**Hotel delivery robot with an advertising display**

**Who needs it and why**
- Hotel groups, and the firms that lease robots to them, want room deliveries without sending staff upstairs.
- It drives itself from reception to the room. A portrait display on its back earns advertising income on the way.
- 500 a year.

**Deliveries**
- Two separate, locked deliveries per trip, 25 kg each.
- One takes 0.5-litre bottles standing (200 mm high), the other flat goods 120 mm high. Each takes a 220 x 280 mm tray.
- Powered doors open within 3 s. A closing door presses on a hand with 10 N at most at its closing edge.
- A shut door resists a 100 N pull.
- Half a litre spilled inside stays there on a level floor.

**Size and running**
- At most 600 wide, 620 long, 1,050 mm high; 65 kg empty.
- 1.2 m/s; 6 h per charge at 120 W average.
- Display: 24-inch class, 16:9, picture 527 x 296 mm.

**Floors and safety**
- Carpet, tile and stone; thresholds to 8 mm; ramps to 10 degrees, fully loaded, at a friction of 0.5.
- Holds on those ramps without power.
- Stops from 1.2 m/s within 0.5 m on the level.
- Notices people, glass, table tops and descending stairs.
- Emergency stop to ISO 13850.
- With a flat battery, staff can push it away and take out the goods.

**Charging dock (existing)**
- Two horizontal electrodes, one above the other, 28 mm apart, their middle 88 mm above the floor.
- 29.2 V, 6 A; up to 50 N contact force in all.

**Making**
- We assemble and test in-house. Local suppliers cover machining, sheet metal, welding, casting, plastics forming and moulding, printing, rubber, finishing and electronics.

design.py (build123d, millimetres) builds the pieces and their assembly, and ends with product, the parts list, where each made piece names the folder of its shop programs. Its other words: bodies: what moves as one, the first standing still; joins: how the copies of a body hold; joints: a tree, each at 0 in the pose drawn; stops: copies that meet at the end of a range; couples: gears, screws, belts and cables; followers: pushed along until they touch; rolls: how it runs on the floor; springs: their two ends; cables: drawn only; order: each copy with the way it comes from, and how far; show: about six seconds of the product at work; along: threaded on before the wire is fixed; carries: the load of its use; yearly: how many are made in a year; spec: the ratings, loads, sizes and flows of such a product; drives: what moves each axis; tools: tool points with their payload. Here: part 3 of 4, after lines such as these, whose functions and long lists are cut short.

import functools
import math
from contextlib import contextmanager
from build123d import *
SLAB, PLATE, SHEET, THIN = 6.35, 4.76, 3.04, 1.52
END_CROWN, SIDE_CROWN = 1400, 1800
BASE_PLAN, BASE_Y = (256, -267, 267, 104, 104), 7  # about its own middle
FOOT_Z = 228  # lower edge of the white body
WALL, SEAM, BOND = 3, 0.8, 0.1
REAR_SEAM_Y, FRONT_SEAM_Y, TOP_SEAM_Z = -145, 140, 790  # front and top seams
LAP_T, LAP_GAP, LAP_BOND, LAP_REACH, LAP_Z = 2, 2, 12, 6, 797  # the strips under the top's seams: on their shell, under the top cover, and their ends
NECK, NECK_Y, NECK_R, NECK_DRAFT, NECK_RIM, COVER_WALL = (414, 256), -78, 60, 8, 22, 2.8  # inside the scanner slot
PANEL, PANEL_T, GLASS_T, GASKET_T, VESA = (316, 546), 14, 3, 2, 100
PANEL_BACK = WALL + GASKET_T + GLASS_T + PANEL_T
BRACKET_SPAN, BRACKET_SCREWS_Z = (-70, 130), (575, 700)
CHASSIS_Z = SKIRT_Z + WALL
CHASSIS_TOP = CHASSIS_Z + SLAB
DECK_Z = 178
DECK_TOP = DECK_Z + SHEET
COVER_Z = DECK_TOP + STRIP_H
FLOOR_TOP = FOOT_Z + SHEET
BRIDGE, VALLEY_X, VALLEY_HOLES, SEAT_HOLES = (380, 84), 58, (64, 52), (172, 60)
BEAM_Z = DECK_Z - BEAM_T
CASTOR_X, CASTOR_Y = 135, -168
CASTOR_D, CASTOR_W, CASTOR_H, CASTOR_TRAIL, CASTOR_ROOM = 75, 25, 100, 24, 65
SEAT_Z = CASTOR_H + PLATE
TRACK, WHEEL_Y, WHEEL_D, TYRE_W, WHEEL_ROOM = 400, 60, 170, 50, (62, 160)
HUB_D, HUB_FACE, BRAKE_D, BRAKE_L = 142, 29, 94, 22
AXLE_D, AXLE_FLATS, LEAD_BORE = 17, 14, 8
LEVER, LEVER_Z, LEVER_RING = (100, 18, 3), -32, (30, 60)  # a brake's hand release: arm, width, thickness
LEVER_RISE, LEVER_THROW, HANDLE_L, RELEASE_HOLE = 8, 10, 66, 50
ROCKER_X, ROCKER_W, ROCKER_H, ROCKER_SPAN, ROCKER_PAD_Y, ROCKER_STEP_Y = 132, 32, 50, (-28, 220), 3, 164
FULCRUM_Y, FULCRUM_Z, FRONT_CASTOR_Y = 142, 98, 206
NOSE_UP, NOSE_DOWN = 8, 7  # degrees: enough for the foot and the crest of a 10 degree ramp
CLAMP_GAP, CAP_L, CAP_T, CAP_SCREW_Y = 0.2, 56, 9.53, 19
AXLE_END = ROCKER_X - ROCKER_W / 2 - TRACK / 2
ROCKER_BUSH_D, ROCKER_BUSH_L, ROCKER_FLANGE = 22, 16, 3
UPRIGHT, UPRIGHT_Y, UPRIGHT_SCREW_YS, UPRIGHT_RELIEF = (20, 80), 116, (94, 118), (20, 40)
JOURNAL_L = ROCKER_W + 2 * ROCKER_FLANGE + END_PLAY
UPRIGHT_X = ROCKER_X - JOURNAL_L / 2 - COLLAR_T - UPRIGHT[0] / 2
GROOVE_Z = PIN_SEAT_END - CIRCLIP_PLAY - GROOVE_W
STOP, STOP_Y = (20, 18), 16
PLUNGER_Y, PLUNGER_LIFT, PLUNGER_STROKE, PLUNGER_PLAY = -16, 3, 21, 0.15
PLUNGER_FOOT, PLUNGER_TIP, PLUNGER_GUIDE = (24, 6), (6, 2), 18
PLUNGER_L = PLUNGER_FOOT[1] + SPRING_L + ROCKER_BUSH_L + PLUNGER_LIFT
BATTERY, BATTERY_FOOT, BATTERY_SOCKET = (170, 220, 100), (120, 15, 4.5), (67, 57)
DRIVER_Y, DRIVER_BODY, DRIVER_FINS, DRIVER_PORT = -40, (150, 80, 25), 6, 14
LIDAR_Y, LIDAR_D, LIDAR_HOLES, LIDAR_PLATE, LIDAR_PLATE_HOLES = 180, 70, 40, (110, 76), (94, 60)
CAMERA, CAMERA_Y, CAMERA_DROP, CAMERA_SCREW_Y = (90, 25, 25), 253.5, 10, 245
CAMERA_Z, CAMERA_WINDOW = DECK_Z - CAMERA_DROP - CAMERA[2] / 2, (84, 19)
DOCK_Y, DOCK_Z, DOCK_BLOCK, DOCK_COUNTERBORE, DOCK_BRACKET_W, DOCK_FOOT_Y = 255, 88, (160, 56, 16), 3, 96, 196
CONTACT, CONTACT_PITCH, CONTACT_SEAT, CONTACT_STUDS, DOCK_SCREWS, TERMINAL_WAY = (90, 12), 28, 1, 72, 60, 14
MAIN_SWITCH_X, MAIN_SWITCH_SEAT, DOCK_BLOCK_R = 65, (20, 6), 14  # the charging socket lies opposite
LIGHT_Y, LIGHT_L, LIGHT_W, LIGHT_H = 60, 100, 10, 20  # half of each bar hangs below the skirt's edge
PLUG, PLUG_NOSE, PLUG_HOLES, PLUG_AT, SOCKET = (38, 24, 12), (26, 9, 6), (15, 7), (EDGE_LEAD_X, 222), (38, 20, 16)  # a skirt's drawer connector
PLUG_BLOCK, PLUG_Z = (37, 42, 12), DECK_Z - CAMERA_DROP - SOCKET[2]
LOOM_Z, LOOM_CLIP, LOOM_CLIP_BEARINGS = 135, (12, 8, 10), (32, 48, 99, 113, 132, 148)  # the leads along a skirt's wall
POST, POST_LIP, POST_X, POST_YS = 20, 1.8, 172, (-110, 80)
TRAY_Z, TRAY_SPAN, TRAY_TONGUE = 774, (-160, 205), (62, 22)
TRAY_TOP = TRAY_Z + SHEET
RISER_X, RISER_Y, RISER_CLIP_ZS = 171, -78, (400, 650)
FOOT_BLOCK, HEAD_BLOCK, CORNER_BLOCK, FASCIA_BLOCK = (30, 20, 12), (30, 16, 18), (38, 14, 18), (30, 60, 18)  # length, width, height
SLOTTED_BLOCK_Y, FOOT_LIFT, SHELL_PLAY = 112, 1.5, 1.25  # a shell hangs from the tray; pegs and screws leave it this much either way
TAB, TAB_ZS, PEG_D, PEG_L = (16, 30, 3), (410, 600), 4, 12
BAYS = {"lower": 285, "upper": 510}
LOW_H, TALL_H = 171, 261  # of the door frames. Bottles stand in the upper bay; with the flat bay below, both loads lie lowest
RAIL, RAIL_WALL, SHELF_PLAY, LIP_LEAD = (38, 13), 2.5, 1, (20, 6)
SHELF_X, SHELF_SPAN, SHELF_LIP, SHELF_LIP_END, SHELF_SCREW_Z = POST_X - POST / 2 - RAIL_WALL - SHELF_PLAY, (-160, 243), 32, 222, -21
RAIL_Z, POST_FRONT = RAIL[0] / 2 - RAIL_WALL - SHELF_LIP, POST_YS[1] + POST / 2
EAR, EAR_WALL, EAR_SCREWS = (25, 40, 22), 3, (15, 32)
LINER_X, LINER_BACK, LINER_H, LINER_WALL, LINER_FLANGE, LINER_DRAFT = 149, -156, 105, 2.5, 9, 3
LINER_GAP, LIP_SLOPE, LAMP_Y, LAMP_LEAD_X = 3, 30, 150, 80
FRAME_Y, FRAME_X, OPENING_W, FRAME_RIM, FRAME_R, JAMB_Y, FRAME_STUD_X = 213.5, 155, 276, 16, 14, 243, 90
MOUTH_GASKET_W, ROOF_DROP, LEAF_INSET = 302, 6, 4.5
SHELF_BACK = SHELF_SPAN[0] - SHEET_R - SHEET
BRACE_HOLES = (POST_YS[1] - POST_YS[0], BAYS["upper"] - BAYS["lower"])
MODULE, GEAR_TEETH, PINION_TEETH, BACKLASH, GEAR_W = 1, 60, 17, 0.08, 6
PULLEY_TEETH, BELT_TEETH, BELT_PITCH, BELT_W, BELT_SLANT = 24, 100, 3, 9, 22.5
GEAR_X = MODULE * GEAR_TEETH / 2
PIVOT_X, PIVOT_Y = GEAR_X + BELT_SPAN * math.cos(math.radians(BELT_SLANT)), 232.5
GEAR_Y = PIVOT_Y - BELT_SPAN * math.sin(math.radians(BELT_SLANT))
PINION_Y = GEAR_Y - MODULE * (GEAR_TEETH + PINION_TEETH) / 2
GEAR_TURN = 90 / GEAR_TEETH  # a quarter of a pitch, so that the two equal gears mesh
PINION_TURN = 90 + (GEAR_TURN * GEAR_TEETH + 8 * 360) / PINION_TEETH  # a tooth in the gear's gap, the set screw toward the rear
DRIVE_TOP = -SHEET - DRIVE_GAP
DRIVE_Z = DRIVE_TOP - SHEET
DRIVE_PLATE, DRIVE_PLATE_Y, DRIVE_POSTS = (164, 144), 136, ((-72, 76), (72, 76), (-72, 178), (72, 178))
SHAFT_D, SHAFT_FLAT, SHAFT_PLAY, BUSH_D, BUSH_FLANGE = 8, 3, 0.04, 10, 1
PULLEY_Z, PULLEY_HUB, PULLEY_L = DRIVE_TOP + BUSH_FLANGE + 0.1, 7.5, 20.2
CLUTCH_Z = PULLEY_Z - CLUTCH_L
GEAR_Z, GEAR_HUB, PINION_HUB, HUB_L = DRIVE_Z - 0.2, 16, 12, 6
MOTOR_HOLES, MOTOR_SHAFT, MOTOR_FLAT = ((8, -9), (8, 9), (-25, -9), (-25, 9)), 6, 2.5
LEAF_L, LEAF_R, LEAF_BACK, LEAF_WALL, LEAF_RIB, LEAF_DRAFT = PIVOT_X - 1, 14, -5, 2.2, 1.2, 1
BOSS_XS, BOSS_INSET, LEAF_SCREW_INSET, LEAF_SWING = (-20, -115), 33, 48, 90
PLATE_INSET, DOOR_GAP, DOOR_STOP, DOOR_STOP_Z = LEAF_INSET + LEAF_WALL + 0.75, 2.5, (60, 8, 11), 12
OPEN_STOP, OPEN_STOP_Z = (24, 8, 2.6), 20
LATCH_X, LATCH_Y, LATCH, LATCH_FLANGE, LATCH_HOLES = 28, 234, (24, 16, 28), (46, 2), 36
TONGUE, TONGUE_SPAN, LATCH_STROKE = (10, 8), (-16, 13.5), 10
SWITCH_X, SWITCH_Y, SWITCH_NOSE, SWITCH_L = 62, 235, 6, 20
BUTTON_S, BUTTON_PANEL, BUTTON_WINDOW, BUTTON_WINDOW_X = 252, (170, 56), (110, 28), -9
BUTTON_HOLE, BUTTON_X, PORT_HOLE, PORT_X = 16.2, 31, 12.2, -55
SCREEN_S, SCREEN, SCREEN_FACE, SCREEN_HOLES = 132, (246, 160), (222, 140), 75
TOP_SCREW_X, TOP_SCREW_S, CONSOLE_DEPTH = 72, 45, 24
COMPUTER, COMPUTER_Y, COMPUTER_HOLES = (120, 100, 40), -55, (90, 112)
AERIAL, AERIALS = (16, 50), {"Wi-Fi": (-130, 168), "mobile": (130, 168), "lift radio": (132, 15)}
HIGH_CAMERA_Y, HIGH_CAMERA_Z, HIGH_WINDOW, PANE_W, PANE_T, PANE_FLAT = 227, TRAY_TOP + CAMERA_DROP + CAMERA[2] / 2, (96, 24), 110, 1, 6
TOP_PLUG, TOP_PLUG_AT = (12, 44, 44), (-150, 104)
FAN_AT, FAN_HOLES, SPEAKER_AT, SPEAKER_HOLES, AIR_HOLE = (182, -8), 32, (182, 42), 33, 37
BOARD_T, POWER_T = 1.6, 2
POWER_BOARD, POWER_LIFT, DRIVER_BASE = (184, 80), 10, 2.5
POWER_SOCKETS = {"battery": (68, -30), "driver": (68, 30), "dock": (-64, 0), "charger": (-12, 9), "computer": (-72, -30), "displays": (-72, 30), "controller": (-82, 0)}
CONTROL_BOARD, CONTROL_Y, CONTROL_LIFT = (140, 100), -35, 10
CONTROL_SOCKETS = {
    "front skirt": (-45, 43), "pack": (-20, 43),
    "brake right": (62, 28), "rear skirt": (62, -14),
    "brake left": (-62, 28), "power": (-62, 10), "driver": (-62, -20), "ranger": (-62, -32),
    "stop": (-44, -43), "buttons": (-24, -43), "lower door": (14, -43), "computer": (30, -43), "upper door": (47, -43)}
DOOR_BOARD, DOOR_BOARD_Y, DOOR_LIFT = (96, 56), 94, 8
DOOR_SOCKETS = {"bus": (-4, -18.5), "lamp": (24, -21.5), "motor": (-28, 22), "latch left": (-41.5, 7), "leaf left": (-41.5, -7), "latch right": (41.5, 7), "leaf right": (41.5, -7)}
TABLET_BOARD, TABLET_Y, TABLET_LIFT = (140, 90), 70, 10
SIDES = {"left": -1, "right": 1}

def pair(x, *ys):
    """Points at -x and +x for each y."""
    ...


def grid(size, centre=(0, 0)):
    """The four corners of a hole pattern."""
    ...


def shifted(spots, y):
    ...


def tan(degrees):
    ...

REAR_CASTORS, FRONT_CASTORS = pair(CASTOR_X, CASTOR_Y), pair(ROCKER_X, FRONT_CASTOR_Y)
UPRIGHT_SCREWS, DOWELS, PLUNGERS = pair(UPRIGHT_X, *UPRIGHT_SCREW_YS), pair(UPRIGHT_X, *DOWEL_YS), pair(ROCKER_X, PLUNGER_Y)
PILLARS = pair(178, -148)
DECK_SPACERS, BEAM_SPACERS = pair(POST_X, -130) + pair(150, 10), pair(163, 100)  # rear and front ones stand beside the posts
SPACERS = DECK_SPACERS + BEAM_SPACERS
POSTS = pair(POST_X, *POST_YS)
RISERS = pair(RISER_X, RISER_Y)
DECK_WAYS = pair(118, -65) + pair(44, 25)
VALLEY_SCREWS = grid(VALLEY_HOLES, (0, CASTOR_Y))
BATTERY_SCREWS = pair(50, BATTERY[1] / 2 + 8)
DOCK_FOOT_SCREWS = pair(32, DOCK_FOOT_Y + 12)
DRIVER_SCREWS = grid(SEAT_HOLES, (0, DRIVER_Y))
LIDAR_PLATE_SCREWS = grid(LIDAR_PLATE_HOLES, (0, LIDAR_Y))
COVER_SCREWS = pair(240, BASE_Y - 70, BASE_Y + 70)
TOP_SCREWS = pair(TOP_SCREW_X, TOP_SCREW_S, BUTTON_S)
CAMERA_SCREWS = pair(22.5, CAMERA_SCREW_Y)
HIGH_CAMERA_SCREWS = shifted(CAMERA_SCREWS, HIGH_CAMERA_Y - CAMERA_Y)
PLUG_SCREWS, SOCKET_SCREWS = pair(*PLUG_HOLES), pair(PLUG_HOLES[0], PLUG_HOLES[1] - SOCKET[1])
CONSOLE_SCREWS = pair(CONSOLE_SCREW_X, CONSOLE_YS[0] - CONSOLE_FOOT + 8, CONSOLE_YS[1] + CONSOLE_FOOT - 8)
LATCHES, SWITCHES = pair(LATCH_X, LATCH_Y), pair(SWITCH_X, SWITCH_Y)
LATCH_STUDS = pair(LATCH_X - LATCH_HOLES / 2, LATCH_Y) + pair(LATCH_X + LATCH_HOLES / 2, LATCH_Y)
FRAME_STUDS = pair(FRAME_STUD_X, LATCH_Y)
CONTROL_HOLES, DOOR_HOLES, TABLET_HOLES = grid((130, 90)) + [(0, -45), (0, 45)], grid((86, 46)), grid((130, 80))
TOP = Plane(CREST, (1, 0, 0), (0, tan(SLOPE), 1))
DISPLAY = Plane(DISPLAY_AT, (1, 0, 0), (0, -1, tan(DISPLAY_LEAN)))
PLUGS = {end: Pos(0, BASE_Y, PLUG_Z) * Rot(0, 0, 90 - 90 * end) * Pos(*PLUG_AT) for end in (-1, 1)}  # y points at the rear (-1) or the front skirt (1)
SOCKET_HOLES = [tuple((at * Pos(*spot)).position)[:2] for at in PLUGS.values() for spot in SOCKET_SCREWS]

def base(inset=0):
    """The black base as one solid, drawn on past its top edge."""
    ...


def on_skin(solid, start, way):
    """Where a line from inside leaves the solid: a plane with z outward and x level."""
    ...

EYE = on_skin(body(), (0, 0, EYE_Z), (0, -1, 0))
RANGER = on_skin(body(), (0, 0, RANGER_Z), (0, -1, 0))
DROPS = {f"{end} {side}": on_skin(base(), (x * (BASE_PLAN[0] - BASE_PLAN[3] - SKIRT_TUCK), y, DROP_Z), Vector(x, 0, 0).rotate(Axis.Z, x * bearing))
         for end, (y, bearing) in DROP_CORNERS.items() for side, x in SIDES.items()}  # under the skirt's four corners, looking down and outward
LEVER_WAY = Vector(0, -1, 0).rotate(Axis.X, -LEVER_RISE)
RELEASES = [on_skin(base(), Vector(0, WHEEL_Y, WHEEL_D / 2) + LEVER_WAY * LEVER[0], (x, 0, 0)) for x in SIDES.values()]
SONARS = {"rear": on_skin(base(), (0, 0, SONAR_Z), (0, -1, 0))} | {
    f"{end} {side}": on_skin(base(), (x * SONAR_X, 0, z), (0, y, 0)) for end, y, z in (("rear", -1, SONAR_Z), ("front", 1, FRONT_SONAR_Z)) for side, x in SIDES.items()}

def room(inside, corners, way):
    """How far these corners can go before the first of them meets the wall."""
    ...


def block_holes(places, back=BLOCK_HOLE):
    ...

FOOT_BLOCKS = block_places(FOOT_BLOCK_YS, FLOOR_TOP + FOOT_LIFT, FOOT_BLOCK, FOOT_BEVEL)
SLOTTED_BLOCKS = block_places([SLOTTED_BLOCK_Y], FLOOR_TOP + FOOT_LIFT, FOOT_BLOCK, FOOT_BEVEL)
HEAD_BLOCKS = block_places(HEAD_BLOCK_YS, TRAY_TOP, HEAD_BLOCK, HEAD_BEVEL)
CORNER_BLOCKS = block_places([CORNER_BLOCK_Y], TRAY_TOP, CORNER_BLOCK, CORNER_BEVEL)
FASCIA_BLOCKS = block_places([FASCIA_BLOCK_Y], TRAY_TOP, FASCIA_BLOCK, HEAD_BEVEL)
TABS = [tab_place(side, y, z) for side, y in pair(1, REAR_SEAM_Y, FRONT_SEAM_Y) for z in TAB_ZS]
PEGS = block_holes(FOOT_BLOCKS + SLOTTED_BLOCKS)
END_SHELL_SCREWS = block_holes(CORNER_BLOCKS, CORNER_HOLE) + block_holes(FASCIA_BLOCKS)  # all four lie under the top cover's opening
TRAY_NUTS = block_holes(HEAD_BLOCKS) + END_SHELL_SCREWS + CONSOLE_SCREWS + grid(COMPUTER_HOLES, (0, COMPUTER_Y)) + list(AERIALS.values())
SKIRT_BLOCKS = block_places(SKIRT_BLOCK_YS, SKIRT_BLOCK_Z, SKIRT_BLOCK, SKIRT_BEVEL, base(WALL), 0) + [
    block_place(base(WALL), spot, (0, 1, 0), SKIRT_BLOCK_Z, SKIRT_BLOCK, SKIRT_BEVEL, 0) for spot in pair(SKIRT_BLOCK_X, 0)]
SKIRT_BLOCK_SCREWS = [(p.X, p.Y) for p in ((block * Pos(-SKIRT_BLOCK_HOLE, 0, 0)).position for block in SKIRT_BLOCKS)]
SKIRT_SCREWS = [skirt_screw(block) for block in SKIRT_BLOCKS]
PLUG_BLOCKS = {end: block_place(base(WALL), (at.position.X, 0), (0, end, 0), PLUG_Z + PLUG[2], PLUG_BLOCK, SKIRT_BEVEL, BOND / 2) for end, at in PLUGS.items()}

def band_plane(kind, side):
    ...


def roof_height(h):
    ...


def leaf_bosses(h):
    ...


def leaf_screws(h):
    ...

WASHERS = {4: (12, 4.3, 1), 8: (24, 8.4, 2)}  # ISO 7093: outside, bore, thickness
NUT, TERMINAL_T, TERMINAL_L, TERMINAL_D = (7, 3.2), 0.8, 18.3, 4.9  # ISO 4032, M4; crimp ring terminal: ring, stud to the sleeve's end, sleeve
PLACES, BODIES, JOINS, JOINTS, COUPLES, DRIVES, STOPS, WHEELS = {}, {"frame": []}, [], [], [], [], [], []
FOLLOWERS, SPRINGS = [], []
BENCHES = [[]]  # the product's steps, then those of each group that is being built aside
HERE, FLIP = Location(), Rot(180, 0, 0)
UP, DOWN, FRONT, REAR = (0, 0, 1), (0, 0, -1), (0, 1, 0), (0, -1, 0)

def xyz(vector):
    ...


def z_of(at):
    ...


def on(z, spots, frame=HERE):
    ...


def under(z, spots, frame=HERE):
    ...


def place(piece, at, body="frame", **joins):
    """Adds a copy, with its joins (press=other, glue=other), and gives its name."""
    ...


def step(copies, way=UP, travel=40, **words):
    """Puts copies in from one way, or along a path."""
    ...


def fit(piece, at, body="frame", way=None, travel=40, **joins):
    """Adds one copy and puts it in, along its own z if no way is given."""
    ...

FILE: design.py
def fit_all(piece, places, body="frame", way=None, travel=40, **joins):
    """Adds copies that go in side by side."""
    names = [place(piece, at, body, **joins) for at in places]
    step(names, way or z_of(places[0]), travel)
    return names


def screws(size, places, body="frame", kind="Screw"):
    fit_all(f"{kind} {size}", places, body, travel=float(size.split("x")[1]) + 1)


@contextmanager
def aside(group, way=UP, travel=40, **words):
    """What is put in here is built aside, then fitted as one."""
    BENCHES.append([])
    yield
    steps = BENCHES.pop()
    BENCHES[-1].append({"group": group, "steps": steps})
    BENCHES[-1].append({"put": ["@" + group]} | (words or {"from": xyz(way), "travel": travel}))


def joint(name, on_body, at, axis, kind="hinge", **words):
    """A joint that moves the body of its own name."""
    JOINTS.append({"name": name, "type": kind, "on": on_body, "moves": name, "at": xyz(at), "axis": xyz(axis)} | words)


def grommets(z, spots):
    step([place("Grommet", at) for at in on(z, spots)], UP, 10)


def clinch_nuts(d, places, sheet):
    fit_all(f"Clinch nut M{d}", places, travel=5, press=sheet)


def castor(x, y, carrier="frame"):
    name = f"{'front' if y > 0 else 'rear'} {'right' if x > 0 else 'left'} castor"
    top = Pos(x, y, CASTOR_H)
    axle = Pos(x, y - CASTOR_TRAIL, CASTOR_D / 2) * Rot(0, 90, 0)
    parts = [place("Castor stem", top, carrier), place("Castor fork", top, name), place("Castor wheel", axle, name + " wheel")]
    step(parts, DOWN)
    joint(name, carrier, top.position, UP)
    joint(name + " wheel", name, axle.position, (-1, 0, 0))
    WHEELS.append([name + " wheel", parts[-1]])


def castor_bridge():
    with aside("castor bridge", UP, 160):
        fit("Castor bridge", Pos(0, CASTOR_Y, CHASSIS_TOP))
        fit_all("Pillar", on(SEAT_Z, PILLARS))
        screws("M6x16", under(CASTOR_H, PILLARS))
        for spot in REAR_CASTORS:
            castor(*spot)
        fit_all("Lock nut M12", on(SEAT_Z, REAR_CASTORS))
        fit_all("Hexagon standoff", on(SEAT_Z, grid(SEAT_HOLES, (0, CASTOR_Y))))
    screws("M6x12", on(CHASSIS_TOP + PLATE, VALLEY_SCREWS[:2]))
    fit("Battery clip", Pos(0, 0, CHASSIS_TOP + PLATE))
    screws("M6x16", on(CHASSIS_TOP + PLATE + SHEET, VALLEY_SCREWS[2:]))


def outward(side, x, y, z):
    """A frame on one side of the robot: z outward, x up."""
    return Plane((SIDES[side] * x, y, z), UP, (SIDES[side], 0, 0)).location


def hub_frame(side):
    return outward(side, TRACK / 2, WHEEL_Y, WHEEL_D / 2)


def brake_frame(side):
    """The hub's frame, with x along the brake's lever."""
    return Plane(hub_frame(side).position, LEVER_WAY, (SIDES[side], 0, 0)).location


def hub_wheel(side, rocker):
    """A bought servo hub wheel with its brake, clamped on the flats of its axle."""
    wheel, release, hub, cam = f"{side} wheel", f"{side} brake release", hub_frame(side), brake_frame(side)
    with aside(wheel, z_of(hub), 60):
        stator, rotor, tyre = (place(piece, hub, body) for piece, body in (("Hub stator", rocker), ("Hub rotor", wheel), ("Tyre", wheel)))
        brake, lever = place("Wheel brake", cam, rocker), place("Brake lever", cam, release)
        step([stator, brake, lever, rotor, tyre])
        fit("Release handle", cam * Pos(LEVER[0], 0, LEVER_Z + LEVER[2]), release)
        screws("M6x12", under(LEVER_Z, [(LEVER[0], 0)], cam), release)
    cap = Pos(SIDES[side] * ROCKER_X, WHEEL_Y, (WHEEL_D - AXLE_FLATS) / 2 - CAP_T)
    fit("Axle cap", cap, rocker, REAR, 100)
    screws("M6x20", under(0, [(0, -CAP_SCREW_Y), (0, CAP_SCREW_Y)], cap), rocker)
    joint(wheel, rocker, hub.position, (-1, 0, 0))
    joint(release, rocker, hub.position, (-1, 0, 0), range=[-LEVER_THROW, LEVER_THROW], holds_by=[lever, brake])
    DRIVES.append({"joint": wheel, "by": [stator, rotor], "rated": 9, "peak": 20, "speed": 810, "brake": True})
    WHEELS.append([wheel, tyre])


def rocker_unit(side, chassis):
    name, x = f"{side} rocker", SIDES[side]
    middle = outward(side, ROCKER_X, FULCRUM_Y, FULCRUM_Z)
    droop = fit("Droop stop", Pos(x * ROCKER_X, STOP_Y, CHASSIS_TOP), glue=chassis)
    fit_all("Dowel", on(CHASSIS_Z, [spot for spot in DOWELS if x * spot[0] > 0]), press=chassis)
    with aside(f"{side} upright"):
        upright = fit("Upright", Pos(x * UPRIGHT_X, UPRIGHT_Y, CHASSIS_TOP))
        pivot = fit("Rocker pin", middle * Pos(0, 0, -JOURNAL_L / 2), press=upright)
        fit("Circlip", middle * Pos(0, 0, GROOVE_Z - JOURNAL_L / 2), way=(-x, 0, 0), travel=10, snap=pivot)
    screws("M6x16", under(CHASSIS_Z, [spot for spot in UPRIGHT_SCREWS if x * spot[0] > 0]))
    joint(name, "frame", middle.position, (1, 0, 0), range=[-NOSE_DOWN, NOSE_UP])
    with aside(name, (x, 0, 0), 100):
        rocker = fit("Rocker", Pos(x * ROCKER_X, 0, 0), name)
        for face in (middle, middle * FLIP):
            fit("Rocker bush", face * Pos(0, 0, ROCKER_W / 2), name, press=rocker)
        castor(x * ROCKER_X, FRONT_CASTOR_Y, name)
    fit("Large washer M8", middle * Pos(0, 0, JOURNAL_L / 2))
    screws("M8x16", [middle * Pos(0, 0, JOURNAL_L / 2 + WASHERS[8][2])])
    hub_wheel(side, name)
    STOPS.append({"joint": name, "at": NOSE_UP, "between": [rocker, droop]})
    return name, rocker


SEAT_TOP = SEAT_Z + POWER_LIFT
RISER_CLIP_H = RISER_Y - POST_YS[0] - POST / 2
DOCK = Plane((0, DOCK_Y + DOCK_BLOCK[2], DOCK_Z), (1, 0, 0), FRONT).location
TERMINALS = [at * Rot(0, 0, 180) for at in under(-DOCK_BLOCK[2] - NUT[1], grid((CONTACT_STUDS, CONTACT_PITCH))[::2], DOCK)]


def dock_contacts():
    studs = grid((CONTACT_STUDS, CONTACT_PITCH))
    with aside("dock bracket", UP, 90):
        bracket = fit("Dock bracket", HERE)
        clinch_nuts(4, under(-DOCK_BLOCK[2] - SHEET, pair(DOCK_SCREWS / 2, 0), DOCK), bracket)
        with aside("charging contacts", FRONT, 40):
            fit("Contact block", DOCK)
            for k, y in enumerate((-CONTACT_PITCH / 2, CONTACT_PITCH / 2), 1):
                with aside(f"charging strip {k}", FRONT):
                    strip = fit("Charging strip", DOCK * Pos(0, y, -CONTACT_SEAT))
                    fit_all("Contact stud", under(SHEET - CONTACT_SEAT, pair(CONTACT_STUDS / 2, y), DOCK), way=FRONT, press=strip)
            fit_all("Nut M4", under(-DOCK_BLOCK[2], studs, DOCK))
            fit("Main switch", DOCK * Pos(MAIN_SWITCH_X, 0, -MAIN_SWITCH_SEAT[1]))
            fit("Charging socket", DOCK * Pos(-MAIN_SWITCH_X, 0, -MAIN_SWITCH_SEAT[1]))
            fit_all("Push button nut", under(-DOCK_BLOCK[2], pair(MAIN_SWITCH_X, 0), DOCK))
        screws("M4x20", on(-DOCK_COUNTERBORE, pair(DOCK_SCREWS / 2, 0), DOCK))
        fit_all("Ring terminal", TERMINALS)
        fit_all("Lock nut M4", [at * Pos(0, 0, TERMINAL_T) for at in TERMINALS])
    screws("M6x10", on(CHASSIS_TOP + SHEET, DOCK_FOOT_SCREWS))


def running_gear():
    chassis = fit("Chassis plate", Pos(0, 0, CHASSIS_Z))
    rockers = [rocker_unit(side, chassis) for side in SIDES]
    castor_bridge()
    fit("Power board", Pos(0, CASTOR_Y, SEAT_TOP), travel=80)  # its fuses stand just inside the rear skirt
    screws("M3x6", on(SEAT_TOP + POWER_T, grid(SEAT_HOLES, (0, CASTOR_Y))))
    fit("Battery", Pos(0, 0, CHASSIS_TOP), way=FRONT, travel=360)  # to change it: front skirt off, dock bracket off, unplug, two screws, draw it out by its handle
    screws("M6x10", on(CHASSIS_TOP + BATTERY_FOOT[2], BATTERY_SCREWS))
    dock_contacts()
    return rockers

def board_on(sheet, z, piece, y, spots, lift, frame=HERE):
    """A board on standoffs that are clinched into a sheet whose underside lies at z."""
    fit_all(f"Standoff M3x{lift}", on(z, shifted(spots, y), frame), way=DOWN, travel=lift + 1, press=sheet)
    fit(piece, frame * Pos(0, y, z + lift))
    screws("M3x6", on(z + lift + BOARD_T, shifted(spots, y), frame))


def rocker_spring(spot, rocker, deck):
    """A plunger in a bush of the deck; the washer on its stem keeps the spring captive."""
    name, tip = f"{'right' if spot[0] > 0 else 'left'} plunger", Pos(*spot, FULCRUM_Z)
    seat, top = tip * Pos(0, 0, PLUNGER_FOOT[1]), tip * Pos(0, 0, PLUNGER_L)
    bush = fit("Rocker bush", Pos(*spot, DECK_Z) * FLIP, press=deck)
    spring = fit("Rocker spring", seat, name, DOWN)
    plunger = fit("Plunger", tip, name, DOWN, PLUNGER_L)
    washer = fit("Large washer M8", top, name)
    screws("M8x16", [top * Pos(0, 0, WASHERS[8][2])], name)
    joint(name, "frame", tip.position, UP, "slide", range=[-PLUNGER_LIFT, PLUNGER_STROKE])
    STOPS.extend([{"joint": name, "at": -PLUNGER_LIFT, "between": [washer, bush]}, {"joint": name, "at": PLUNGER_STROKE, "between": [plunger, bush]}])
    FOLLOWERS.append({"joint": name, "between": [plunger, rocker], "toward": -1})
    SPRINGS.append({"copy": spring, "from": ["frame", [*spot, DECK_Z - ROCKER_FLANGE]], "to": [name, xyz(seat.position)]})


def scanner_deck(rockers):
    with aside("scanner deck", UP, 90):
        deck = fit("Scanner deck", Pos(0, 0, DECK_Z))
        fit_all("Standoff M4x15", on(DECK_Z, COVER_SCREWS), way=DOWN, press=deck)
        clinch_nuts(4, on(DECK_TOP, LIDAR_PLATE_SCREWS), deck)
        board_on(deck, DECK_Z, "Control board", CONTROL_Y, CONTROL_HOLES, CONTROL_LIFT)
        grommets(DECK_TOP, DECK_WAYS)
        fit_all("Spacer", on(DECK_TOP, SPACERS))
        screws("M6x12", under(DECK_Z, DECK_SPACERS))
        fit("Deck beam", Pos(0, 0, BEAM_Z), way=DOWN)
        screws("M6x25", under(BEAM_Z, BEAM_SPACERS))
        fit("Motor driver", Pos(0, DRIVER_Y, DECK_Z) * FLIP)  # the deck is its heat sink
        screws("M3x6", under(DECK_Z - DRIVER_BASE, DRIVER_SCREWS))
        fit_all("Skirt block", SKIRT_BLOCKS, way=DOWN)
        screws("M4x12", on(DECK_TOP, SKIRT_BLOCK_SCREWS))
        for (name, rocker), spot in zip(rockers, pair(ROCKER_X, STOP_Y)):
            STOPS.append({"joint": name, "at": -NOSE_DOWN, "between": [rocker, fit("Bump stop", Pos(*spot, DECK_Z) * Rot(0, 180, 0), glue=deck)]})
        for (_, rocker), spot in zip(rockers, PLUNGERS):
            rocker_spring(spot, rocker, deck)
        with aside("scanner", DOWN, 50):
            fit("Scanner plate", Pos(0, LIDAR_Y, DECK_Z - SHEET))
            fit("Laser scanner", Pos(0, LIDAR_Y, DECK_Z))
            screws("M3x8", under(DECK_Z - SHEET, grid((LIDAR_HOLES, LIDAR_HOLES), (0, LIDAR_Y))))
        screws("M4x8", under(DECK_Z - SHEET, LIDAR_PLATE_SCREWS))
        fit_all("Camera sleeve", on(DECK_Z - CAMERA_DROP, CAMERA_SCREWS), way=DOWN)
        fit("Depth camera", Pos(0, CAMERA_Y, CAMERA_Z), way=DOWN)
        screws("M3x20", on(DECK_TOP, CAMERA_SCREWS))
        fit_all("Camera sleeve", on(DECK_Z - CAMERA_DROP, SOCKET_HOLES), way=DOWN)
        fit_all("Skirt socket", list(PLUGS.values()), way=DOWN)
        screws("M3x20", on(DECK_TOP, SOCKET_HOLES))
    screws("M6x12", on(DECK_TOP, PILLARS))
    screws("M6x25", on(DECK_TOP, UPRIGHT_SCREWS))
    for turn in (0, 180):
        fit("Rub strip", Pos(0, BASE_Y, DECK_TOP) * Rot(0, 0, turn), glue=deck)
    fit("Base cover", Pos(0, 0, COVER_Z), travel=60)
    screws("M4x8", on(COVER_Z + COVER_WALL, COVER_SCREWS))


def light_frame(x):
    """About the centre of the crown of one side, turned to the floor light."""
    return Pos(x * (BASE_PLAN[0] - SIDE_CROWN), BASE_Y, 0) * Rot(0, 0, 90 - x * (90 - math.degrees((LIGHT_Y - BASE_Y) / SIDE_CROWN)))


@functools.cache
def loom_wall(bearing):
    """The skirt's inside at the level of its leads, seen from the middle of the base."""
    return on_skin(base(WALL), (0, BASE_Y, LOOM_Z), Vector(1, 0, 0).rotate(Axis.Z, bearing))


def base_skirt():
    for half, end in (("Rear skirt", -1), ("Front skirt", 1)):
        with aside(half.lower(), (0, end, 0), 270):
            skirt = fit(half, HERE)
            for at in (at for at in SONARS.values() if end * at.origin.Y > 0):
                boot = fit("Sonar boot", at.location, way=-at.z_dir, travel=15, press=skirt)
                fit("Sonar", at.location, way=-at.z_dir, travel=15, press=boot)
            for at in (at for at in DROPS.values() if end * at.origin.Y > 0):
                fit("Drop sensor", at.location, travel=15, glue=skirt)
            for at in (loom_wall(bearing + 90 * (end - 1)) for bearing in LOOM_CLIP_BEARINGS):
                fit("Loom clip", Plane(at.origin + at.z_dir * room(base(WALL), [at.from_local_coords(corner) for corner in grid(LOOM_CLIP[:1] * 2)], at.z_dir), UP, -at.z_dir).location, travel=10, glue=skirt)
            bond_blocks(skirt, "Plug block", [PLUG_BLOCKS[end]])
            fit("Skirt plug", PLUGS[end], way=DOWN, travel=10)
            screws("M3x20", under(0, PLUG_SCREWS, PLUGS[end]))
            if end > 0:
                for x in SIDES.values():
                    fit("Floor light", light_frame(x), way=(-x, 0, 0), glue=skirt)
                fit("Safety edge", HERE, way=FRONT, travel=120, glue=skirt)
            else:
                for at in RELEASES:
                    fit("Blind grommet", at.location, travel=10, press=skirt)
        for at in (at for at in SKIRT_SCREWS if end * at.position.Y > 0):
            screws("M4x12", [at])


def body_floor():
    with aside("body floor"):
        floor = fit("Body floor", Pos(0, 0, FOOT_Z))
        fit_all("Peg", on(FOOT_Z, PEGS), press=floor)
        grommets(FLOOR_TOP, RISERS)
        posts = fit_all("Post", on(FLOOR_TOP, POSTS))
        screws("M5x16", under(FOOT_Z, POSTS))
        for post, (x, y) in zip(posts, RISERS):
            fit_all("Harness clip", [Plane((x, y - RISER_CLIP_H, z), (1, 0, 0), FRONT).location for z in RISER_CLIP_ZS], glue=post)
    screws("M6x12", on(FLOOR_TOP, SPACERS))


def set_screw(size, at, body):
    """A set screw whose tip lies at this place and which stands along its x."""
    screws(size, [at * Pos(int(size[-1]), 0, 0) * Rot(0, 90, 0)], body, "Set screw")


def pulley_on(shaft_at, body):
    at = shaft_at * Pos(0, 0, PULLEY_Z)
    pulley = fit("Pulley", at, body, DOWN)
    set_screw("M4x5", at * Pos(SHAFT_FLAT, 0, PULLEY_HUB / 2), body)
    return pulley


def clutch_on(shaft_at, body):
    """A leaf's pulley drives it through a friction clutch. That slips at 0.8 N m, 6 N at the leaf's edge: on a hand, under a knock, and at
    the end of each stroke, where the motor runs on until both leaves lie on their stops, so that they need no timing."""
    at = shaft_at * Pos(0, 0, CLUTCH_Z)
    parts = [place("Clutch pulley", at, body), place("Clutch hub", at, body)]
    step(parts, DOWN, 50)
    set_screw("M4x5", at * Pos(SHAFT_FLAT, 0, PULLEY_HUB / 2), body)
    return parts[0]


def latch_names(bay):
    return [f"{bay} {side} latch" for side in SIDES]


def sized(piece, h):
    """The name of a piece that differs between the bays."""
    return piece if h == TALL_H else f"Low {piece.lower()}"


def door_leaves(bay, h, level, frame, doors):
    """Each leaf is screwed to a plate, and this to the flat of its shaft."""
    leaves, stops = {}, {}
    for side, x in SIDES.items():
        pivot, body = level * Pos(x * PIVOT_X, PIVOT_Y, 0), doors[side]
        jamb = [level * outward(side, FRAME_X - SHEET, JAMB_Y - OPEN_STOP[1] / 2, z) * FLIP for z in (OPEN_STOP_Z, h - OPEN_STOP_Z)]
        stops[side] = fit_all("Open stop", jamb, travel=10, glue=frame)[0]
        leaves[side] = Plane((pivot * Pos(0, 0, h / 2)).position, (x, 0, 0), FRONT).location
        fit(sized("Door shaft", h), pivot * Rot(0, 0, -90), body, travel=h + 60)
        step([place(sized("Leaf plate", h), leaves[side] * Pos(0, 0, -SHAFT_FLAT), body)], path=[[-x * (SHAFT_D + 0.1), 0, 0], [0, 30, 0]])
        screws("M3x6", under(-SHAFT_FLAT - THIN, leaf_screws(h), leaves[side]), body)
        joint(body, "frame", pivot.position, (0, 0, -x), range=[0, LEAF_SWING], after=dict.fromkeys(latch_names(bay), LATCH_STROKE))
    wall = LEAF_INSET + LEAF_WALL + (SWITCH_Y - PIVOT_Y - LEAF_BACK) * tan(LEAF_DRAFT)
    for (side, body), spot in zip(doors.items(), SWITCHES):
        with aside(f"{bay} {side} leaf", FRONT):
            leaf = fit(sized("Leaf", h), leaves[side], body)
            fit("Magnet", level * Location((*spot, wall), (LEAF_DRAFT, 0, 0)), body, travel=10, glue=leaf)
        screws("2.9x9.5", under(-SHAFT_FLAT - THIN, leaf_bosses(h), leaves[side]), body, "Tapping screw")
        STOPS.append({"joint": body, "at": LEAF_SWING, "between": [leaf, stops[side]]})


def door_latches(bay, level):
    """Under each leaf a sprung latch locks it, and a switch sees that it is shut."""
    for name, spot in zip(latch_names(bay), LATCHES):
        at = level * Pos(*spot, 0)
        parts = [place("Latch body", at * Pos(0, 0, -SHEET)), place("Latch tongue", at, name)]
        step(parts, DOWN)
        joint(name, "frame", at.position, DOWN, "slide", range=[0, LATCH_STROKE])
        DRIVES.append({"joint": name, "by": parts, "rated": 3, "peak": 3, "speed": 100})
    fit_all("Lock nut M4", under(-SHEET - LATCH_FLANGE[1], LATCH_STUDS, level), travel=12)
    fit_all("Limit switch", under(-SHEET, SWITCHES, level))


def door_drive(bay, level, shelf, doors):
    """A worm gearmotor turns two equal gears, and each of these turns one leaf through a belt and a clutch."""
    gear_bodies = {side: f"{bay} {side} gear" for side in SIDES}
    belts, pulleys = {}, {}
    for side, x in SIDES.items():
        axis = level * Pos(x * GEAR_X, GEAR_Y, 0)
        fit("Plain bush", axis * Pos(0, 0, -SHEET) * FLIP, press=shelf)
        fit("Gear shaft", axis * Rot(0, 0, 90), gear_bodies[side], DOWN)
        pulleys[side] = [pulley_on(axis * Rot(0, 0, 90), gear_bodies[side]), clutch_on(level * Pos(x * PIVOT_X, PIVOT_Y, 0) * Rot(0, 0, -90), doors[side])]
        belts[side] = place("Belt", axis * Pos(0, 0, PULLEY_Z + (PULLEY_HUB + PULLEY_L) / 2) * Rot(0, 0, 90 - x * (90 - BELT_SLANT)))
        step([belts[side]], in_place="wound")  # endless: it is slid on together with its two pulleys
        joint(gear_bodies[side], "frame", axis.position, (0, 0, -x))
    motor_at, rotor = level * Pos(GEAR_X, PINION_Y, 0), f"{bay} pinion"
    pinion_at = motor_at * Rot(0, 0, PINION_TURN)
    with aside(f"{bay} drive plate", DOWN, 50):
        plate = fit("Drive plate", level * Pos(0, 0, DRIVE_Z))
        board_on(plate, DRIVE_Z, "Door board", DOOR_BOARD_Y, DOOR_HOLES, DOOR_LIFT, level)
        fit_all("Plain bush", on(DRIVE_TOP, pair(GEAR_X, GEAR_Y), level), press=plate)
        motor = [place("Door motor", motor_at * Pos(0, 0, DRIVE_TOP) * FLIP), place("Door motor shaft", pinion_at * Pos(0, 0, DRIVE_TOP) * FLIP, rotor)]
        step(motor)
        screws("M3x6", under(DRIVE_Z, MOTOR_HOLES, motor_at))
    screws("M4x8", under(DRIVE_Z, DRIVE_POSTS, level))
    gears = {}
    for side, x in SIDES.items():
        axis = level * Pos(x * GEAR_X, GEAR_Y, GEAR_Z)
        gears[side] = fit("Gear", axis * Rot(0, 0, GEAR_TURN), gear_bodies[side], DOWN, 20)
        set_screw("M3x5", axis * Rot(0, 0, 90) * Pos(SHAFT_FLAT, 0, -HUB_L / 2), gear_bodies[side])
    pinion = fit("Pinion", pinion_at * Pos(0, 0, GEAR_Z), rotor, DOWN, 20)
    set_screw("M3x4", pinion_at * Pos(MOTOR_FLAT, 0, GEAR_Z - HUB_L / 2), rotor)
    joint(rotor, "frame", motor_at.position, UP)
    COUPLES.extend([
        {"follows": gear_bodies["right"], "drive": doors["right"], "between": pulleys["right"], "belt": belts["right"]},
        {"follows": gear_bodies["left"], "drive": gear_bodies["right"], "ratio": 1, "between": [gears["left"], gears["right"]]},
        {"follows": doors["left"], "drive": gear_bodies["left"], "between": pulleys["left"][::-1], "belt": belts["left"]},
        {"follows": rotor, "drive": gear_bodies["right"], "ratio": GEAR_TEETH / PINION_TEETH, "between": [pinion, gears["right"]]}])
    DRIVES.append({"joint": doors["right"], "by": motor, "rated": 1.6, "peak": 1.6, "speed": 45})


def side_places(x, ys, z, facing):
    """Places on screws or studs that lie across the robot."""
    return [Plane((x, y, z), UP, (facing, 0, 0)).location for y in ys]


def back_screws(z, y, facing):
    """Places on the two screws that hold the back brace to a shelf."""
    return [Plane((x, y, z + SHELF_SCREW_Z), UP, (0, facing, 0)).location for x, _ in pair(BRACE_HOLES[0] / 2, 0)]


def cargo_bay(bay, z, h):
    level, doors = Pos(0, 0, z), {"left": f"{bay} left door", "right": f"{bay} door"}
    with aside(f"{bay} bay", FRONT, 380):
        shelf = fit("Shelf", level)
        fit_all("Standoff M4x33", under(0, DRIVE_POSTS, level), way=UP, press=shelf)
        for x in SIDES.values():
            ys = [POST_FRONT + y for y in EAR_SCREWS]
            clinch_nuts(5, side_places(x * (SHELF_X - SHEET), ys, z + SHELF_SCREW_Z, -x), shelf)
            fit("Ear", Plane((x * SHELF_X, POST_FRONT, z + SHELF_SCREW_Z), (x, 0, 0), (0, 0, x)).location, way=(x, 0, 0))
            screws("M5x10", side_places(x * (SHELF_X + EAR_WALL), ys, z + SHELF_SCREW_Z, x))
        clinch_nuts(5, back_screws(z, SHELF_BACK + SHEET, 1), shelf)
        with aside(f"{bay} door frame"):
            frame = fit(sized("Door frame", h), level)
            fit_all("Frame stud", under(SHEET, FRAME_STUDS + LATCH_STUDS, level), way=UP, travel=18, press=frame)
        fit_all("Lock nut M4", under(-SHEET, FRAME_STUDS, level), travel=12)
        fit_all("Plain bush", on(SHEET, pair(PIVOT_X, PIVOT_Y), level), press=frame)
        fit_all("Plain bush", under(h - SHEET, pair(PIVOT_X, PIVOT_Y), level), press=frame)
        fit_all("Door stop", [Plane((0, FRAME_Y + SHEET, z + h), (1, 0, 0), FRONT).location for h in (DOOR_STOP_Z, h - DOOR_STOP_Z)], glue=frame)
        door_leaves(bay, h, level, frame, doors)
        door_latches(bay, level)
        door_drive(bay, level, shelf, doors)
        fit(sized("Mouth gasket", h), Plane((0, FRAME_Y, z + h / 2), (1, 0, 0), REAR).location, glue=frame)
        middle, ceiling = level * Pos(0, 0, LINER_H), roof_height(h) - LINER_WALL
        with aside(f"{bay} liner", path=[[0, -3, 0], [0, 0, 220]]):
            roof = fit(sized("Liner roof", h), middle)
            fit("Bay lamp", middle * Pos(0, LAMP_Y, ceiling), way=DOWN, glue=roof)
            tub = fit("Liner tub", middle * Rot(0, 180, 0), glue=roof)
        JOINS.append([tub, shelf, "glue"])  # by transfer tape under its floor
    return shelf, tub


def rails():
    """The rails' studs pass through the posts and also hold the side braces."""
    heights = [z + RAIL_Z for z in BAYS.values()]
    for side, x in SIDES.items():
        for bay, z in zip(BAYS, heights):
            with aside(f"{bay} {side} rail", (-x, 0, 0)):
                rail = fit("Rail", Plane((x * (POST_X - POST / 2), 0, z), (-x, 0, 0), (0, 0, -x)).location)
                fit_all("Rail stud", side_places(x * (POST_X - POST / 2 - RAIL_WALL), POST_YS, z, x), way=(-x, 0, 0), press=rail)
        fit("Brace", Plane((x * (POST_X + POST / 2), sum(POST_YS) / 2, sum(heights) / 2), FRONT, (x, 0, 0)).location)
        fit_all("Lock nut M5", [at for z in heights for at in side_places(x * (POST_X + POST / 2 + THIN), POST_YS, z, x)], travel=15)


def cargo_bays():
    """Each bay slides in like a drawer, until its ears meet the front posts. The back brace closes the box of posts and shelves."""
    middle, bays = sum(BAYS.values()) / 2 + SHELF_SCREW_Z, []
    for (bay, z), h in zip(BAYS.items(), (LOW_H, TALL_H)):
        ears = [Plane((x, y, z + SHELF_SCREW_Z), (1, 0, 0), FRONT).location for x, y in pair(POST_X, POST_FRONT)]
        fit_all("Slot nut", [at * Pos(0, 0, -POST_LIP) for at in ears], way=UP, travel=TRAY_Z - z + 40)
        bays.append(cargo_bay(bay, z, h))
        screws("M5x8", [at * Pos(0, 0, EAR_WALL) for at in ears])
    fit("Brace", Plane((0, SHELF_BACK, middle), (1, 0, 0), REAR).location)
    screws("M5x10", [at for z in BAYS.values() for at in back_screws(z, SHELF_BACK - THIN, -1)])
    return bays


def display():
    cheeks = [[Plane((x * POST_X, POST_YS[0], z), FRONT, (x, 0, 0)).location for z in BRACKET_SCREWS_Z] for x in SIDES.values()]
    for at in cheeks[0] + cheeks[1]:
        fit("Slot nut", at * Pos(0, 0, POST / 2 - POST_LIP), way=UP, travel=220)
    with aside("display", REAR, 80):
        fit("Display bracket", DISPLAY.offset(-PANEL_BACK).location)
        panel = fit("Display", DISPLAY.offset(PANEL_T - PANEL_BACK).location)
        screws("M4x8", under(-PANEL_BACK - THIN, grid((VESA, VESA)), DISPLAY.location))
        glass = fit("Cover glass", DISPLAY.offset(-WALL - GASKET_T).location, glue=panel)
        fit("Display gasket", DISPLAY.offset(-WALL - GASKET_T).location, glue=glass)
    for cheek in cheeks:
        screws("M5x6", [at * Pos(0, 0, POST / 2 + THIN) for at in cheek])


def top_tray():
    with aside("top tray"):
        tray = fit("Top tray", Pos(0, 0, TRAY_Z))
        clinch_nuts(4, under(TRAY_Z, TRAY_NUTS), tray)
        board_on(tray, TRAY_Z, "Display computer", TABLET_Y, TABLET_HOLES, TABLET_LIFT)
        grommets(TRAY_TOP, RISERS)
        fit("Navigation computer", Pos(0, COMPUTER_Y, TRAY_TOP))
        screws("M4x8", on(TRAY_TOP + 2, grid(COMPUTER_HOLES, (0, COMPUTER_Y))))
        for at in on(TRAY_TOP, pair(*FAN_AT)):
            step([place("Fan frame", at), place("Fan rotor", at)])
            screws("M3x16", on(10, grid((FAN_HOLES, FAN_HOLES))[1:3], at))
        for at in on(TRAY_TOP, pair(*SPEAKER_AT)):
            fit("Speaker", at)
            screws("M3x6", on(2, grid((SPEAKER_HOLES, SPEAKER_HOLES))[1:3], at))
        fit_all("Aerial", on(TRAY_TOP, AERIALS.values()), travel=10)
        fit("Top plug", Pos(*TOP_PLUG_AT, TRAY_TOP), glue=tray)
        fit_all("Camera sleeve", on(TRAY_TOP, HIGH_CAMERA_SCREWS))
        fit("Depth camera", Pos(0, HIGH_CAMERA_Y, HIGH_CAMERA_Z) * Rot(0, 180, 0), way=UP)  # sees table tops and whatever else overhangs the base
        screws("M3x20", under(TRAY_Z, HIGH_CAMERA_SCREWS))
    screws("M5x16", on(TRAY_TOP, POSTS))
    with aside("console", UP, 60):
        console = fit("Console", HERE)
        fit_all("Standoff M4x24", on(-CONSOLE_DEPTH - SHEET, TOP_SCREWS, TOP.location), way=-TOP.z_dir, travel=25, press=console)
        screen = fit("Touch screen", TOP.location * Pos(0, SCREEN_S, 0))
        fit("Screen gasket", TOP.location * Pos(0, SCREEN_S, -WALL - GASKET_T), glue=screen)
        screws("M4x8", under(-CONSOLE_DEPTH - SHEET, grid((SCREEN_HOLES, SCREEN_HOLES), (0, SCREEN_S)), TOP.location))
    screws("M4x8", on(TRAY_TOP + SHEET, CONSOLE_SCREWS))


def bond_blocks(shell, block, places):
    for at in places:
        fit(block, at, way=-Plane(at).x_dir, travel=10, glue=shell)


def end_shell(piece, block, places, end):
    """Surround or fascia, with its blocks and the tabs and lap of its seams; like the side shells, it is lowered onto the floor's pegs."""
    shell = fit(piece, HERE)
    bond_blocks(shell, "Foot block", [at for at in FOOT_BLOCKS if end * at.position.Y > FRONT_SEAM_Y])
    bond_blocks(shell, block, places)
    for at in (at for at in TABS if end * at.position.Y > 0):
        fit("Seam tab", at, way=-z_of(at), travel=10, glue=shell)
    seam = "Front" if end > 0 else "Rear"
    with aside(f"{seam.lower()} lap", (0, -end, 0)):
        strip = fit(f"{seam} lap strip", HERE)
        JOINS.append([fit(f"{seam} lap tape", HERE, way=UP, travel=150, glue=strip), shell, "glue"])
        fit(f"{seam} seam seal", HERE, way=UP, travel=150, glue=strip)
    return shell


def onto_pegs(way):
    return [[0, 0, PEG_L - SHEET - FOOT_LIFT + 0.3], xyz(Vector(way) * 130)]


def shell_screws(spots, past=0):
    """They come down through the top's opening, so far beside their holes that they pass the lap above them."""
    z, path = TRAY_TOP + HEAD_BLOCK[2], [[0, 0, 26], [0, past, 10], [0, 0, 120]]
    for piece, seat in (("Large washer M4", z), ("Screw M4x25", z + WASHERS[4][2])):
        step([place(piece, at) for at in on(seat, spots)], path=path)


def shells():
    with aside("display surround", path=onto_pegs(REAR)):
        surround = end_shell("Display surround", "Corner block", CORNER_BLOCKS, -1)
        fit("Rear camera", EYE.location, way=-EYE.z_dir, travel=12, glue=surround)
        fit("Range sensor", RANGER.location, glue=surround)
        for side, x in SIDES.items():
            fit(f"{side.capitalize()} band", band_plane("band", x).location, glue=surround)
    with aside("fascia", path=onto_pegs(FRONT)):
        fascia = end_shell("Fascia", "Fascia block", FASCIA_BLOCKS, 1)
        fit("Camera pane", HERE, way=REAR, travel=20, glue=fascia)
    shell_screws(END_SHELL_SCREWS[:2], LAP_REACH)
    shell_screws(END_SHELL_SCREWS[2:], -LAP_REACH)
    for side, x in SIDES.items():
        with aside(f"{side} shell", path=onto_pegs((x, 0, 0))):
            shell = fit(f"{side.capitalize()} shell", HERE)
            for block, places in (("Foot block", FOOT_BLOCKS), ("Slotted block", SLOTTED_BLOCKS), ("Head block", HEAD_BLOCKS)):
                bond_blocks(shell, block, [at for at in places if REAR_SEAM_Y < at.position.Y < FRONT_SEAM_Y and x * at.position.X > 0])
            fit(f"{side.capitalize()} tail", band_plane("tail", x).location, glue=shell)
    shell_screws(block_holes(HEAD_BLOCKS))


BUTTON_FACE = TOP.location * Pos(0, BUTTON_S, SHEET)


def top_cover():
    with aside("top cover", path=[xyz(TOP.z_dir * 2.5), [0, 0, 150]]):
        cover = fit("Top cover", HERE)
        with aside("button panel", TOP.z_dir):
            fit("Button panel", BUTTON_FACE * Pos(0, 0, -SHEET), glue=cover)  # bedded in sealant
            step([place("Stop button body", BUTTON_FACE), place("Stop button head", BUTTON_FACE, "stop button")], TOP.z_dir)
            fit("Stop button nut", BUTTON_FACE * Pos(0, 0, -SHEET) * FLIP)
            fit("Stop button contacts", BUTTON_FACE, way=-TOP.z_dir)
            fit_all("Push button", on(0, pair(BUTTON_X, 0), BUTTON_FACE))
            fit_all("Push button nut", under(-SHEET, pair(BUTTON_X, 0), BUTTON_FACE))
            fit("Service port", BUTTON_FACE * Pos(PORT_X, 0, 0))
            fit("Service port nut", BUTTON_FACE * Pos(PORT_X, 0, -SHEET) * FLIP)
    screws("M4x8", on(0, TOP_SCREWS[:2], TOP.location))
    screws("M4x12", on(SHEET, TOP_SCREWS[2:], TOP.location))
    joint("stop button", "frame", BUTTON_FACE.position, -TOP.z_dir, "slide", range=[0, 4])


scanner_deck(running_gear())
base_skirt()
body_floor()
rails()
SHELVES, TUBS = zip(*cargo_bays())
display()
top_tray()
shells()
top_cover()


# ---------------------------------------------------------------- Cables
#
# Supply rails
#   25.6 V (29.2 V on the dock), 30 Ah pack, 40 A, switched inside the pack by the main switch: by two 6 mm2 cores to the power board, and there through fuses to the three rails below
#   25.6 V drives, 30 A fuse, 16 A rated, held to 25 A by the driver: through the drive relay and two 6 mm2 cores to the twin servo driver, which is precharged through 47 ohm first
#   25.6 V control, 5 A fuse, by 8 x 0.75 mm2 to the control board. What leaves that board has its own fuse: floor lights 0.5 A; release button 1.5 A;
#     stop button 3 A, on 0.5 mm2, and through it relay coil, brakes (1 A) and, behind a diode, both door boards (0.9 A each, only while the brakes are on)
#   12 V, two converters of 4 A, each by 2 x 0.75 mm2: navigation computer and fans; display computer and both screens
#   5 V 1 A and 3.3 V on the control board: sonars, drop sensors, range sensor, controller, the driver's enable input
#   29.2 V 6 A from the dock, by 1.5 mm2: through an ideal diode and a 10 A fuse, so the strips are dead until docked
#   29.2 V 3 A from the charging socket, by 2 x 0.75 mm2: through a diode of its own to the same fuse; it wakes a flat pack where the robot stands
# Drivers and inputs
#   hub wheels: one cable each with phases, Hall sensors and encoder, from the axle's end to the servo driver
#   wheel brakes: springs apply them; the control board lifts them through the stop button, or the release button does while it is held;
#     without power their levers do, and a third core tells the control board, which then leaves the drive relay open
#   door motors, latches, leaf switches and bay lamps: the door board of their bay, by CAN from the control board; a fifth core tells it which bay it is
#   stop button: two opening contacts; one cuts relay coil, brakes and door boards, the other the driver's enable input, and is read by the controller
#   pack: its gauge gives charge, current and temperature by CAN; the controller also measures pack, dock and drive rail, and so finds a welded relay
#   power and release buttons, sonars, drop sensors, safety edge, range sensor, floor lights: control board
#   laser scanner, both depth cameras, rear camera, service port, fans: navigation computer
#   display, touch screen, speakers, aerials: display computer
# The frame is tied to the pack's minus at the two screws of the power board beside the pack's and the driver's plugs, so a chafed lead blows its fuse through 6 mm2.
# Each skirt's leads end in its drawer connector. The top cover's lie in loops that let it lift 200 mm, and then unplug on the tray.

CABLES, CABLE_BEND, LEADS = [], 3.4, {"red": 1, "black": -1}


def cable(d, colour, *corners, moving=None, count=0):
    """A cable in straight runs with round bends; so many of its first corners lie on a moving body."""
    corners = [Vector(corner) for corner in corners]
    runs = [(b - a).normalized() for a, b in zip(corners, corners[1:])]
    stations = [(0, corners[0], runs[0])]
    for k, (a, b) in enumerate(zip(runs, runs[1:]), 1):
        reach = CABLE_BEND * d * tan(a.get_angle(b) / 2)
        stations += [(k, corners[k] - a * reach, a), (k, corners[k] + b * reach, b)]
    stations.append((len(runs), corners[-1], runs[-1]))
    CABLES.append({"d": d, "finish": f"{colour} rubber", "through": [[moving if k < count else "frame", xyz(at), xyz(way)] for k, at, way in stations]})


def points(frame, *corners):
    return [(frame * Pos(*corner)).position for corner in corners]


def down_to(spot, z, top):
    """The last two corners of a cable that drops from a height into an upright socket."""
    return [(*spot, z), (*spot, top)]


def power_socket(name, z, shift=0):
    x, y = POWER_SOCKETS[name]
    return down_to((x + shift, CASTOR_Y + y), z, SEAT_TOP + POWER_T)


def control_socket(name, z, shift=0):
    x, y = CONTROL_SOCKETS[name]
    return down_to((x + shift, CONTROL_Y + y), z, DECK_Z + CONTROL_LIFT + BOARD_T)

def door_socket(name, shelf_z, lead=0, shift=0, d=1.5):
    """The last two corners of a cable that runs level into a socket at the door board's side or rear edge."""
    x, y = DOOR_SOCKETS[name]
    way = Vector(math.copysign(1, x), 0, 0) if abs(x) > DOOR_BOARD[0] / 3 else Vector(REAR)
    end = Vector(x, DOOR_BOARD_Y + y, shelf_z + DOOR_BOARD_TOP + d / 2) + Vector(UP).cross(way) * shift
    return [end + way * lead, end]


def seat(way, angle):
    """A cable's place in a grommet."""
    return way[0] + 7 * math.cos(math.radians(angle)), way[1] + 7 * math.sin(math.radians(angle))


def rise(way, angle, low, high):
    return [(*seat(way, angle), low), (*seat(way, angle), high)]


def through_deck(way, angle, y, low, high):
    """Along the base from y, then up through one of the deck's grommets."""
    return [(seat(way, angle)[0], y, low), *rise(way, angle, low, high)]


def behind(plane, *depths):
    return [plane.origin - plane.z_dir * depth for depth in depths]


REAR_LEFT, REAR_RIGHT, FRONT_LEFT, FRONT_RIGHT = DECK_WAYS
LEFT_RISER, RIGHT_RISER = RISERS
DRIVER_Z, DRIVER_FACE = DECK_Z - DRIVER_PORT, DRIVER_Y - DRIVER_BODY[1] / 2 - 5
DOOR_BOARD_TOP = DRIVE_Z + DOOR_LIFT + BOARD_T
COMPUTER_X, TABLET_X, TABLET_Z = COMPUTER[0] / 2, TABLET_BOARD[0] / 2, TRAY_Z + TABLET_LIFT + 7


def wheel_cables(side, x):
    """Both hang in a loop, which takes the rocker's travel."""
    axle_z, lane, way, port = WHEEL_D / 2, x * (BATTERY[0] / 2 + 7), DECK_WAYS[x > 0], DRIVER_Y - 10
    loop = [(lane, WHEEL_Y, axle_z), (lane, -5, axle_z), (x * 104, port, 55), (x * 104, port, DRIVER_Z), (x * (DRIVER_BODY[0] / 2 + 5), port, DRIVER_Z)]
    cable(6.5, "black", *points(hub_frame(side), (0, 0, AXLE_END + 2)), *loop, moving=f"{side} rocker", count=2)
    brake = points(brake_frame(side) * Rot(0, 0, -40 * x) * Pos(0, 0, 8 - TYRE_W / 2 - BRAKE_L), (BRAKE_D / 2, 0, 0), (BRAKE_D / 2 + 15, 0, 0))
    cable(3, "orange", *brake, (x * 154, -50, 105), *rise(way, 60, 125, 208), *control_socket(f"brake {side}", 208), moving=f"{side} rocker", count=2)


def base_cables():
    x, y, z = BATTERY_SOCKET[0], BATTERY[1] / 2 + 8, CHASSIS_TOP + BATTERY_SOCKET[1]
    over = CHASSIS_TOP + BATTERY[2] + 6  # between pack and driver
    for colour, shift in LEADS.items():
        pole = -3.6 * shift  # XT60
        cable(5.5, colour, (x + pole, y, z), (x + pole, y + 25, z), (x + pole, y + 25, over), (x + pole, -88, over), (x + 20 + pole, -140, DRIVER_Z), *power_socket("battery", DRIVER_Z, pole))
        cable(5.5, colour, (12 + pole, DRIVER_FACE, DRIVER_Z), (12 + pole, pole - 108, DRIVER_Z), *power_socket("driver", DRIVER_Z - 8 + pole, pole))
    cable(5, "black", *[(-MAIN_SWITCH_X, DOCK_Y - back, DOCK_Z) for back in (16, 30)], (-24, 205, DOCK_Z), (-24, 165, over), (-24, -130, over), *power_socket("charger", over))
    cable(3, "purple", (-x, y, z + 4), (-x, y + 14, z + 4), (-x, y + 14, 152), *through_deck(FRONT_LEFT, 180, y - 20, 152, 206), *control_socket("pack", 206))
    for (colour, shift), terminal in zip(LEADS.items(), TERMINALS):
        cable(1.5, colour, *[(MAIN_SWITCH_X + 3 * shift, DOCK_Y - back, DOCK_Z) for back in (16, 28)], (3 * shift - x, y + 40, DOCK_Z), (3 * shift - x, y, DOCK_Z))
        start, lane = points(terminal, (TERMINAL_L, 0, 2), (TERMINAL_L + 14 - 2 * shift, 0, 2)), -40 + 2 * shift
        bend = (start[1].X, DOCK_Y - 50, start[1].Z)
        cable(3, colour, *start, bend, (lane, 170, over), (lane, -140, over), *power_socket("dock", over, 2 * shift))
    for side, x in SIDES.items():
        wheel_cables(side, x)
    cable(8, "grey", *power_socket("controller", 149)[::-1], *through_deck(REAR_LEFT, 0, -125, 149, 221), *control_socket("power", 221))
    cable(4, "purple", (-45, DRIVER_FACE, DRIVER_Z), (-45, -102, DRIVER_Z), (-95, -102, 161), *rise(REAR_LEFT, 300, 161, 214), *control_socket("driver", 214))
    rear, front = (points(at, (0, -SOCKET[1], PLUG[2] / 2), (0, -SOCKET[1] - 22, PLUG[2] / 2)) for at in PLUGS.values())
    cable(6, "black", *rear, (0, -172, 173), (122, -172, 173), *through_deck(REAR_RIGHT, 300, -110, 150, 214), *control_socket("rear skirt", 214))
    cable(6, "black", *front, *through_deck(FRONT_RIGHT, 120, 110, 156, 220), *control_socket("front skirt", 220))


def bearing_of(point):
    return math.degrees(math.atan2(point.Y - BASE_Y, point.X))


def in_lane(bearing, lane):
    """A place along the skirt's wall. A lane is so much further from the wall, and so much higher, than the middle of the clips."""
    return loom_wall(round(bearing)).offset(-LOOM_CLIP[1] - lane[0]).origin + Vector(0, 0, lane[1])


def skirt_lead(d, colour, start, lane, way):
    """From a sensor or light along the skirt's wall, and up into one way of the skirt's plug."""
    plug = PLUGS[math.copysign(1, start[-1].Y)]
    first, last = bearing_of(start[-1]), bearing_of(plug.position)
    bearings = [bearing for bearing in range(-180, 180, 4) if (bearing - first) * (last - bearing) > 0 and abs(bearing - first) > 2.5 and abs(bearing - last) > 6]
    wall = [in_lane(bearing, lane) for bearing in sorted(bearings, reverse=last < first)]
    cable(d, colour, *start, *wall, *points(plug, (*way, LOOM_Z + lane[1] - PLUG_Z), (*way, 0)))
